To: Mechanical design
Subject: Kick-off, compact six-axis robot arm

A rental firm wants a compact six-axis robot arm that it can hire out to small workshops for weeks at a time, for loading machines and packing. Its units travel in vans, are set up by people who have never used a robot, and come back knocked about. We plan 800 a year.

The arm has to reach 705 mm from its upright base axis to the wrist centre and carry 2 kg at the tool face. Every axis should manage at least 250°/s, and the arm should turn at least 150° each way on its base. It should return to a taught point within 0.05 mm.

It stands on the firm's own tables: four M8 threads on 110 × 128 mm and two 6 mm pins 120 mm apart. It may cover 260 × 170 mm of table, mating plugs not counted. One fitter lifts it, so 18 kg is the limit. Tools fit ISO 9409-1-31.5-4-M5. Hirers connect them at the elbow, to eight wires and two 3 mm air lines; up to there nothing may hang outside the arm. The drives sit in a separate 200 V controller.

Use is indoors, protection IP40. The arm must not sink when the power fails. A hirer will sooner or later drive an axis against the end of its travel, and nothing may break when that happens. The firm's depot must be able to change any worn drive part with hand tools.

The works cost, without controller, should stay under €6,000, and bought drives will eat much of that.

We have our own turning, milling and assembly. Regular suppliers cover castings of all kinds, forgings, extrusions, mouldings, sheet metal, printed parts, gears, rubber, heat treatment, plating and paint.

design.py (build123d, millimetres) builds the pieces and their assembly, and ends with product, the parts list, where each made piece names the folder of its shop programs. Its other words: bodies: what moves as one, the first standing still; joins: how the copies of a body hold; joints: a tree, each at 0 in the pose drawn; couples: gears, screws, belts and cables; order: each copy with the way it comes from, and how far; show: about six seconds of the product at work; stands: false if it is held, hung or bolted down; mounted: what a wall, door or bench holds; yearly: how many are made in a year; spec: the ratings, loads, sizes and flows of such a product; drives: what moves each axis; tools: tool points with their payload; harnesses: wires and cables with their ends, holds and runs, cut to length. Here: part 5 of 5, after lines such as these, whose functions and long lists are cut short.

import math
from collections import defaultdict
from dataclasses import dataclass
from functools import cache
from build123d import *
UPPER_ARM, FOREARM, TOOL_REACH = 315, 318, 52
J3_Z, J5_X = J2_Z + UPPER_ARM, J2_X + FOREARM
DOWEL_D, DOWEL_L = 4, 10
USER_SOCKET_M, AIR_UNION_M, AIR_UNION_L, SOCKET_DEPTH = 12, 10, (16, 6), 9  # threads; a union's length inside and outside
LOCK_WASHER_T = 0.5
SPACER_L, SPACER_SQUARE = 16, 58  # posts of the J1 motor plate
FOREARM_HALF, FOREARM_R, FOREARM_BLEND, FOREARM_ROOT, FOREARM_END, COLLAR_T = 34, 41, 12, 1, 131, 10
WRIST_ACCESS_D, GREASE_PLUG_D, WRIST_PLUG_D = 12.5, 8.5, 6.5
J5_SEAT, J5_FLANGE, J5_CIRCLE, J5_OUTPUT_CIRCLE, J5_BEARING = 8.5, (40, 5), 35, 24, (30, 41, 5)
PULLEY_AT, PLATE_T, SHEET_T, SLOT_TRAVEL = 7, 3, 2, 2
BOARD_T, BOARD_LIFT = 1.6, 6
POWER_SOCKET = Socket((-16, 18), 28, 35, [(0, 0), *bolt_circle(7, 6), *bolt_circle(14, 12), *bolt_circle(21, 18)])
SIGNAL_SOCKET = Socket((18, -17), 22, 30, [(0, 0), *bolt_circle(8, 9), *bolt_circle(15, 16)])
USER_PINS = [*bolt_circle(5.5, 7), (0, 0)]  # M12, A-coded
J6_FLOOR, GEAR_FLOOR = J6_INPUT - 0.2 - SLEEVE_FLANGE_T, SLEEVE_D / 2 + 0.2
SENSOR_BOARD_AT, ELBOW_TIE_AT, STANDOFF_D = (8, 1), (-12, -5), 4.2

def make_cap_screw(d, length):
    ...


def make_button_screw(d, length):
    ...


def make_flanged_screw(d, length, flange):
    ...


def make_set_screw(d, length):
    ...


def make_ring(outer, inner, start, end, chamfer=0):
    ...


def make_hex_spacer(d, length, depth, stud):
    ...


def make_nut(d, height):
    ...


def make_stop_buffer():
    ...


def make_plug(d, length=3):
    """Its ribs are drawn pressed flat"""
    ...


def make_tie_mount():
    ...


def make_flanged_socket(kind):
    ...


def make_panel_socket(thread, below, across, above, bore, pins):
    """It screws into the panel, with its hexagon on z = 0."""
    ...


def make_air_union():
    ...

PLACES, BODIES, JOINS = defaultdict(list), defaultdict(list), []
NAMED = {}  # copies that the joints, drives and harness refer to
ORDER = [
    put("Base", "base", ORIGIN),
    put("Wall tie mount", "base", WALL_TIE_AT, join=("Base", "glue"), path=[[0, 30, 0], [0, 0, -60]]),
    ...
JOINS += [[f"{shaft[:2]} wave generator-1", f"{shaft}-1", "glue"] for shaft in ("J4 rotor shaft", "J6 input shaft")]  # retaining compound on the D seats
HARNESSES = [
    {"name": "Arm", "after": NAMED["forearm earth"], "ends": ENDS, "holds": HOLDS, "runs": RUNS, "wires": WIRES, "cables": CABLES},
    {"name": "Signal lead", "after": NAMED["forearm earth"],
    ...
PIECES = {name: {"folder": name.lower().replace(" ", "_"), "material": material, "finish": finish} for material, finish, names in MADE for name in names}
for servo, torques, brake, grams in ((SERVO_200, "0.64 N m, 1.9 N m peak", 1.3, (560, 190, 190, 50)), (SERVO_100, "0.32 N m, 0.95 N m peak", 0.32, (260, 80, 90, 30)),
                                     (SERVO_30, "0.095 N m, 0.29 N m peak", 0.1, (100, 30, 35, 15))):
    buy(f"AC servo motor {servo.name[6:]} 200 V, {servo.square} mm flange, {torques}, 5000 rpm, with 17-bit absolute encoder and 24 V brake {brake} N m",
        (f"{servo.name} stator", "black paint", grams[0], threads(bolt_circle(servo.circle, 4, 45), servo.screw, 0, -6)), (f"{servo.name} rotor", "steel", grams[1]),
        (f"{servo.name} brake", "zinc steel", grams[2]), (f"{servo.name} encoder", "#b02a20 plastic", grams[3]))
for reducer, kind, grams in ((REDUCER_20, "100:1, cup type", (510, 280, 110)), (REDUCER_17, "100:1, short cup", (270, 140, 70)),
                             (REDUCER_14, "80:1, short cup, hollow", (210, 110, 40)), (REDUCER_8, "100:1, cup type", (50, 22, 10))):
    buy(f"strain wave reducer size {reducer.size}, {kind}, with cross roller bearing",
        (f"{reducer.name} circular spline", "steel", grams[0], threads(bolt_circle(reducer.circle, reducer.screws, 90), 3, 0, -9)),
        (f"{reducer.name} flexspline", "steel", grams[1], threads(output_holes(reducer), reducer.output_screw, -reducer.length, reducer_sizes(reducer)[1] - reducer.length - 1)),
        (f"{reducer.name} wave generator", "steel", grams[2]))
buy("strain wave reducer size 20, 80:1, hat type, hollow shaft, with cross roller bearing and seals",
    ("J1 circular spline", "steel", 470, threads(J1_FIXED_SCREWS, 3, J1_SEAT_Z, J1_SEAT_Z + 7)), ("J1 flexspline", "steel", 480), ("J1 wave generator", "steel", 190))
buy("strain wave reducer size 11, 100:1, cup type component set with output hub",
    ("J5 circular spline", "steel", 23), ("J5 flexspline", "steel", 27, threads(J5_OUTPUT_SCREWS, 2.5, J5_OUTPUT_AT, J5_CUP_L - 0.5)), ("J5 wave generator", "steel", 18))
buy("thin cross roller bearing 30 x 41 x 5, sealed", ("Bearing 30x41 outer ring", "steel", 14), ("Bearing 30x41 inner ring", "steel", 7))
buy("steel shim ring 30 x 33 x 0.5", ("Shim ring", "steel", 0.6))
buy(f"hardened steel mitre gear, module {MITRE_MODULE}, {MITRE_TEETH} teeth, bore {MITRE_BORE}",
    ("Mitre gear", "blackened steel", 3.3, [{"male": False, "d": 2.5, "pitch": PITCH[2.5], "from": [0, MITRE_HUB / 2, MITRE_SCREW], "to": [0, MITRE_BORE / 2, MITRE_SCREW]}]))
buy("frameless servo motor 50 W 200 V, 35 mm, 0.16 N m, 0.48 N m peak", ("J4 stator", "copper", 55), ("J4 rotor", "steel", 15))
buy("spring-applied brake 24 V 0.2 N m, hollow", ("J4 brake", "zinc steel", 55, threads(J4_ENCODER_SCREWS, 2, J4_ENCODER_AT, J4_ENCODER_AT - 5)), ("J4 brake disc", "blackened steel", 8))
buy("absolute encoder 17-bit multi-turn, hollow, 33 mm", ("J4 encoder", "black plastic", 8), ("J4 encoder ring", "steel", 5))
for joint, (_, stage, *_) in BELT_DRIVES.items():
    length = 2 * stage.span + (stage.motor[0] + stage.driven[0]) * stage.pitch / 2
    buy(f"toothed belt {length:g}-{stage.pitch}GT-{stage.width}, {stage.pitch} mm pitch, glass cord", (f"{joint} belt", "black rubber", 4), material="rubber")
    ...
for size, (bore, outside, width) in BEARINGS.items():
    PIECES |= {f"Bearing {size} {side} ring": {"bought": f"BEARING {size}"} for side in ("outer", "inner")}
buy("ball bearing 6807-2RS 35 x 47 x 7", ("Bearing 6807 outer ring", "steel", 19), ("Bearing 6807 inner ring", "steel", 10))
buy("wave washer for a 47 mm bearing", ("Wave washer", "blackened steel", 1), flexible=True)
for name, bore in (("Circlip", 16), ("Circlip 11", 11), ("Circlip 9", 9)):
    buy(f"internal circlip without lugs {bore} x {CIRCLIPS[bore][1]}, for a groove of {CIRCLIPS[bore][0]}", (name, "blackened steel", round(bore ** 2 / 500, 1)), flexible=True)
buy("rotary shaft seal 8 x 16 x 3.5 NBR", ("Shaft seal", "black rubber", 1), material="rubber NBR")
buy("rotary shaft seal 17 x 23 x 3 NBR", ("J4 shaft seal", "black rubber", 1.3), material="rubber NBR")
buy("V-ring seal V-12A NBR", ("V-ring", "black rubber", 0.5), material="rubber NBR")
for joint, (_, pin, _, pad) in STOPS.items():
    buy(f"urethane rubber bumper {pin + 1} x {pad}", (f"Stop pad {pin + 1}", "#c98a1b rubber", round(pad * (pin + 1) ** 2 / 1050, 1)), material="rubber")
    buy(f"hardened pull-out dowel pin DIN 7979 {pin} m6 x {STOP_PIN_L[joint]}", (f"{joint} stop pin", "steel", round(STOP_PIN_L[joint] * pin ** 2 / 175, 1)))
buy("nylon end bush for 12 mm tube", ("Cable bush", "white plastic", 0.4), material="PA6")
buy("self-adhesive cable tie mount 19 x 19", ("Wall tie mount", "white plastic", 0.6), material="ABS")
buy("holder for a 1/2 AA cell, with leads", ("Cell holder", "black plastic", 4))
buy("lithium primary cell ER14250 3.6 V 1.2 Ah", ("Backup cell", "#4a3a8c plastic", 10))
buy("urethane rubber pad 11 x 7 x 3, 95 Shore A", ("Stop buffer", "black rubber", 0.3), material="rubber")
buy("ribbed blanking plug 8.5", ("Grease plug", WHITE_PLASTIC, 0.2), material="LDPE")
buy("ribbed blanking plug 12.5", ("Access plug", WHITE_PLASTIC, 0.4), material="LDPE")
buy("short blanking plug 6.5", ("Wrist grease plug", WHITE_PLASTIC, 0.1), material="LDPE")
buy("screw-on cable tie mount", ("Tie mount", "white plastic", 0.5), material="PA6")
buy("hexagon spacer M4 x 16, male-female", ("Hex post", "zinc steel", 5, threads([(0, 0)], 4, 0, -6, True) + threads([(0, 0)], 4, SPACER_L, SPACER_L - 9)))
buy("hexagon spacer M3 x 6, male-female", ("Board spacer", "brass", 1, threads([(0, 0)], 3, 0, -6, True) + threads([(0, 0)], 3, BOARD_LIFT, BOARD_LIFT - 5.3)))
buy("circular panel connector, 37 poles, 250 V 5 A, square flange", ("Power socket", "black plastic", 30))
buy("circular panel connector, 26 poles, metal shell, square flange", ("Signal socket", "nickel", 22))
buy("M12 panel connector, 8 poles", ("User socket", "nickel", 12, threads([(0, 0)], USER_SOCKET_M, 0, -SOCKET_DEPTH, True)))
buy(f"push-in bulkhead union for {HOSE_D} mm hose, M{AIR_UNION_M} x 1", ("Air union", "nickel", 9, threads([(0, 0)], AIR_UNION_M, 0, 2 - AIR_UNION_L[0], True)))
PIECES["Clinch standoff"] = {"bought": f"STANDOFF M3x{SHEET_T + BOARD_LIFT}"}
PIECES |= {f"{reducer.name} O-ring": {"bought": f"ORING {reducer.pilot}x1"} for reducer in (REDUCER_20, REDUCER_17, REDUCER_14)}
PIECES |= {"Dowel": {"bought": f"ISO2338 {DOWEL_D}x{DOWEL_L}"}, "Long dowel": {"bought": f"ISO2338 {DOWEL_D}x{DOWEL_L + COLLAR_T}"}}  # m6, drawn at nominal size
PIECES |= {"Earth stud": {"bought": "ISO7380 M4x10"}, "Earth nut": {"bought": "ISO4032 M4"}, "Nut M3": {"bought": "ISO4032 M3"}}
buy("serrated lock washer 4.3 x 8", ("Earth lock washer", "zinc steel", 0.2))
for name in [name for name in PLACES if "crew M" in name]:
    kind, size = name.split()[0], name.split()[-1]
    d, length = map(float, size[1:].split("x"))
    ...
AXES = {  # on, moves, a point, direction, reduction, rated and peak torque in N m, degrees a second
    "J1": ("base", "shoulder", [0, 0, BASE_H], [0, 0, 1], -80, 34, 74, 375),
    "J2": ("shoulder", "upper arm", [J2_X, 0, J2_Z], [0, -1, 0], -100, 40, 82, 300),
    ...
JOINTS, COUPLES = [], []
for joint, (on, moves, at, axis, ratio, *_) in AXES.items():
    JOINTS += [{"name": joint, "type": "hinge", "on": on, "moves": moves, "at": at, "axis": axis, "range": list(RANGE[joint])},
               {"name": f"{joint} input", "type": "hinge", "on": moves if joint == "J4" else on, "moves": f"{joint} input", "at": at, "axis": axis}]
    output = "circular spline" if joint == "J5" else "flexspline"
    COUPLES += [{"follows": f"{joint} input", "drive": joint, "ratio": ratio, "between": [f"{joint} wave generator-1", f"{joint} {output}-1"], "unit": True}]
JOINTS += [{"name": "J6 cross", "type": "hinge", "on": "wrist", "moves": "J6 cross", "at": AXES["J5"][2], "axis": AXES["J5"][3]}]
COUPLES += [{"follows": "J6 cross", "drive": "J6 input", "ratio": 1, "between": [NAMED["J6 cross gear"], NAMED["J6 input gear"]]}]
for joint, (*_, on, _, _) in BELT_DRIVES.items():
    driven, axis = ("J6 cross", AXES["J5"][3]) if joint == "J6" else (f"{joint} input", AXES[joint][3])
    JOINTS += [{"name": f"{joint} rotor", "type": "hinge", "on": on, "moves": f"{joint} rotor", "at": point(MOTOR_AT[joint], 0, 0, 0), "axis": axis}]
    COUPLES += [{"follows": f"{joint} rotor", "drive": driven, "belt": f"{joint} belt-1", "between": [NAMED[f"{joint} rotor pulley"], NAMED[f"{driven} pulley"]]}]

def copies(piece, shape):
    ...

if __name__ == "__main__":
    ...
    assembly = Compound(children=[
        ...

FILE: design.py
        *copies("Set screw M3x3", make_set_screw(3, 3)),  # Set screw M3x3
        *copies("Stop buffer", make_stop_buffer()),  # Stop buffer
        *copies("Grease plug", make_plug(GREASE_PLUG_D)),  # Grease plug
        *copies("Access plug", make_plug(WRIST_ACCESS_D)),  # Access plug
        *copies("Wrist grease plug", make_plug(WRIST_PLUG_D, J5_SEAT - GEAR_FLOOR)),  # Wrist grease plug
        *copies("Tie mount", make_tie_mount()),  # Tie mount
        *copies("Hex post", make_hex_spacer(4, SPACER_L, 9, 6)),  # Hex post
        *copies("Board spacer", make_hex_spacer(3, BOARD_LIFT, 5.3, 6)),  # Board spacer
        *copies("Clinch standoff", make_ring(STANDOFF_D, 3, 0, SHEET_T + BOARD_LIFT)),  # Clinch standoff
        *copies("Power socket", make_flanged_socket(POWER_SOCKET)),  # Power socket
        *copies("Signal socket", make_flanged_socket(SIGNAL_SOCKET)),  # Signal socket
        *copies("User socket", make_panel_socket(USER_SOCKET_M, SOCKET_DEPTH, 15, 10, 9, USER_PINS)),  # User socket
        *copies("Air union", make_air_union()),  # Air union
        *copies("Dowel", make_ring(DOWEL_D, 0, 0, DOWEL_L, 0.4)),  # Dowel
        *copies("Long dowel", make_ring(DOWEL_D, 0, 0, DOWEL_L + COLLAR_T, 0.4)),  # Long dowel
        *copies("Set screw M3x4", make_set_screw(3, 4)),  # Set screw M3x4
        *copies("Set screw M2.5x3", make_set_screw(2.5, 3)),  # Set screw M2.5x3
        *copies("Earth stud", make_button_screw(4, 10)),  # Earth stud
        *copies("Earth lock washer", make_ring(8, 4.3, 0, LOCK_WASHER_T)),  # Earth lock washer
        *copies("Earth nut", make_nut(4, 3.2)),  # Earth nut
        *copies("Arm screw M5x25", make_cap_screw(5, 25)),  # Arm screw M5x25
        *copies("Button screw M3x12", make_button_screw(3, 12)),  # Button screw M3x12
        *copies("Button screw M3x10", make_button_screw(3, 10)),  # Button screw M3x10
        *copies("Button screw M3x6", make_button_screw(3, 6)),  # Button screw M3x6
        *copies("Button screw M4x10", make_button_screw(4, 10)),  # Button screw M4x10
        *copies("Button screw M4x8", make_button_screw(4, 8)),  # Button screw M4x8
        *copies("Button screw M5x12", make_button_screw(5, 12)),  # Button screw M5x12
        *copies("Cover screw M3x14", make_flanged_screw(3, 14, 10.5)),  # Cover screw M3x14
        *copies("Cover screw M4x18", make_flanged_screw(4, 18, 15)),  # Cover screw M4x18
        *copies("Cover screw M4x25", make_flanged_screw(4, 25, 15)),  # Cover screw M4x25
        *copies("Flanged screw M2x5", make_flanged_screw(2, 5, 6.2)),  # Flanged screw M2x5
        *copies("Flanged screw M3x6", make_flanged_screw(3, 6, 6.9)),  # Flanged screw M3x6
        *copies("Flanged screw M4x10", make_flanged_screw(4, 10, 9)),  # Flanged screw M4x10
        *copies("Ring screw M5x16", make_button_screw(5, 16)),  # Ring screw M5x16
        *copies("Screw M2.5x6", make_cap_screw(2.5, 6)),  # Screw M2.5x6
        *copies("Screw M2.5x8", make_cap_screw(2.5, 8)),  # Screw M2.5x8
        *copies("Screw M2.5x10", make_cap_screw(2.5, 10)),  # Screw M2.5x10
        *copies("Screw M2x5", make_cap_screw(2, 5)),  # Screw M2x5
        *copies("Screw M2x12", make_cap_screw(2, 12)),  # Screw M2x12
        *copies("Screw M2x8", make_cap_screw(2, 8)),  # Screw M2x8
        *copies("Screw M3x12", make_cap_screw(3, 12)),  # Screw M3x12
        *copies("Screw M3x25", make_cap_screw(3, 25)),  # Screw M3x25
        *copies("Screw M4x12", make_cap_screw(4, 12)),  # Screw M4x12
        *copies("Screw M4x16", make_cap_screw(4, 16)),  # Screw M4x16
        *copies("Screw M4x25", make_cap_screw(4, 25)),  # Screw M4x25
        *copies("Screw M5x16", make_cap_screw(5, 16)),  # Screw M5x16
    ])

product = {
    "name": "Compact six-axis robot arm",
    "yearly": 800,
    "pieces": PIECES,
    "bodies": dict(BODIES),
    "joins": JOINS,
    "joints": JOINTS,
    "couples": COUPLES,
    "drives": [{"joint": joint, "by": [NAMED[f"{joint} stator"], NAMED[f"{joint} rotor"]], "rated": rated, "peak": peak, "speed": speed, "brake": True}
               | ({"with": "J5"} if joint == "J6" else {}) for joint, (*_, rated, peak, speed) in AXES.items()],
    "tools": [{"on": "Tool flange-1", "at": [J5_X + TOOL_REACH, 0, J3_Z], "payload_kg": 2}],
    "harnesses": HARNESSES,
    "order": ORDER,
    "show": [
        {"move": {"J1": -60, "J2": -35, "J3": 10, "J5": -65}, "seconds": 1.1},
        {"move": {"J2": -58, "J3": 8, "J5": -40}, "seconds": 0.6},
        {"move": {"J2": -30, "J3": 15, "J5": -75}, "seconds": 0.6},
        {"move": {"J1": 30, "J2": 10, "J3": 20, "J4": 120, "J5": 70, "J6": 180}, "seconds": 1.3},
        {"move": {"J1": 115, "J2": -35, "J3": 10, "J4": 0, "J5": -65, "J6": 90}, "seconds": 1.3},
        {"move": {"J2": -58, "J3": 8, "J5": -40}, "seconds": 0.6},
        {"move": {"J1": 0, "J2": 0, "J3": 0, "J5": 0, "J6": 0}, "seconds": 1.3},
    ],
    "stands": False,
    "mounted": ["Base-1"],
    "spec": {"grams": 14300, "volts": 200, "ip": 40, "mates": [["Tool flange-1", "PCD 31.5"]]},
}
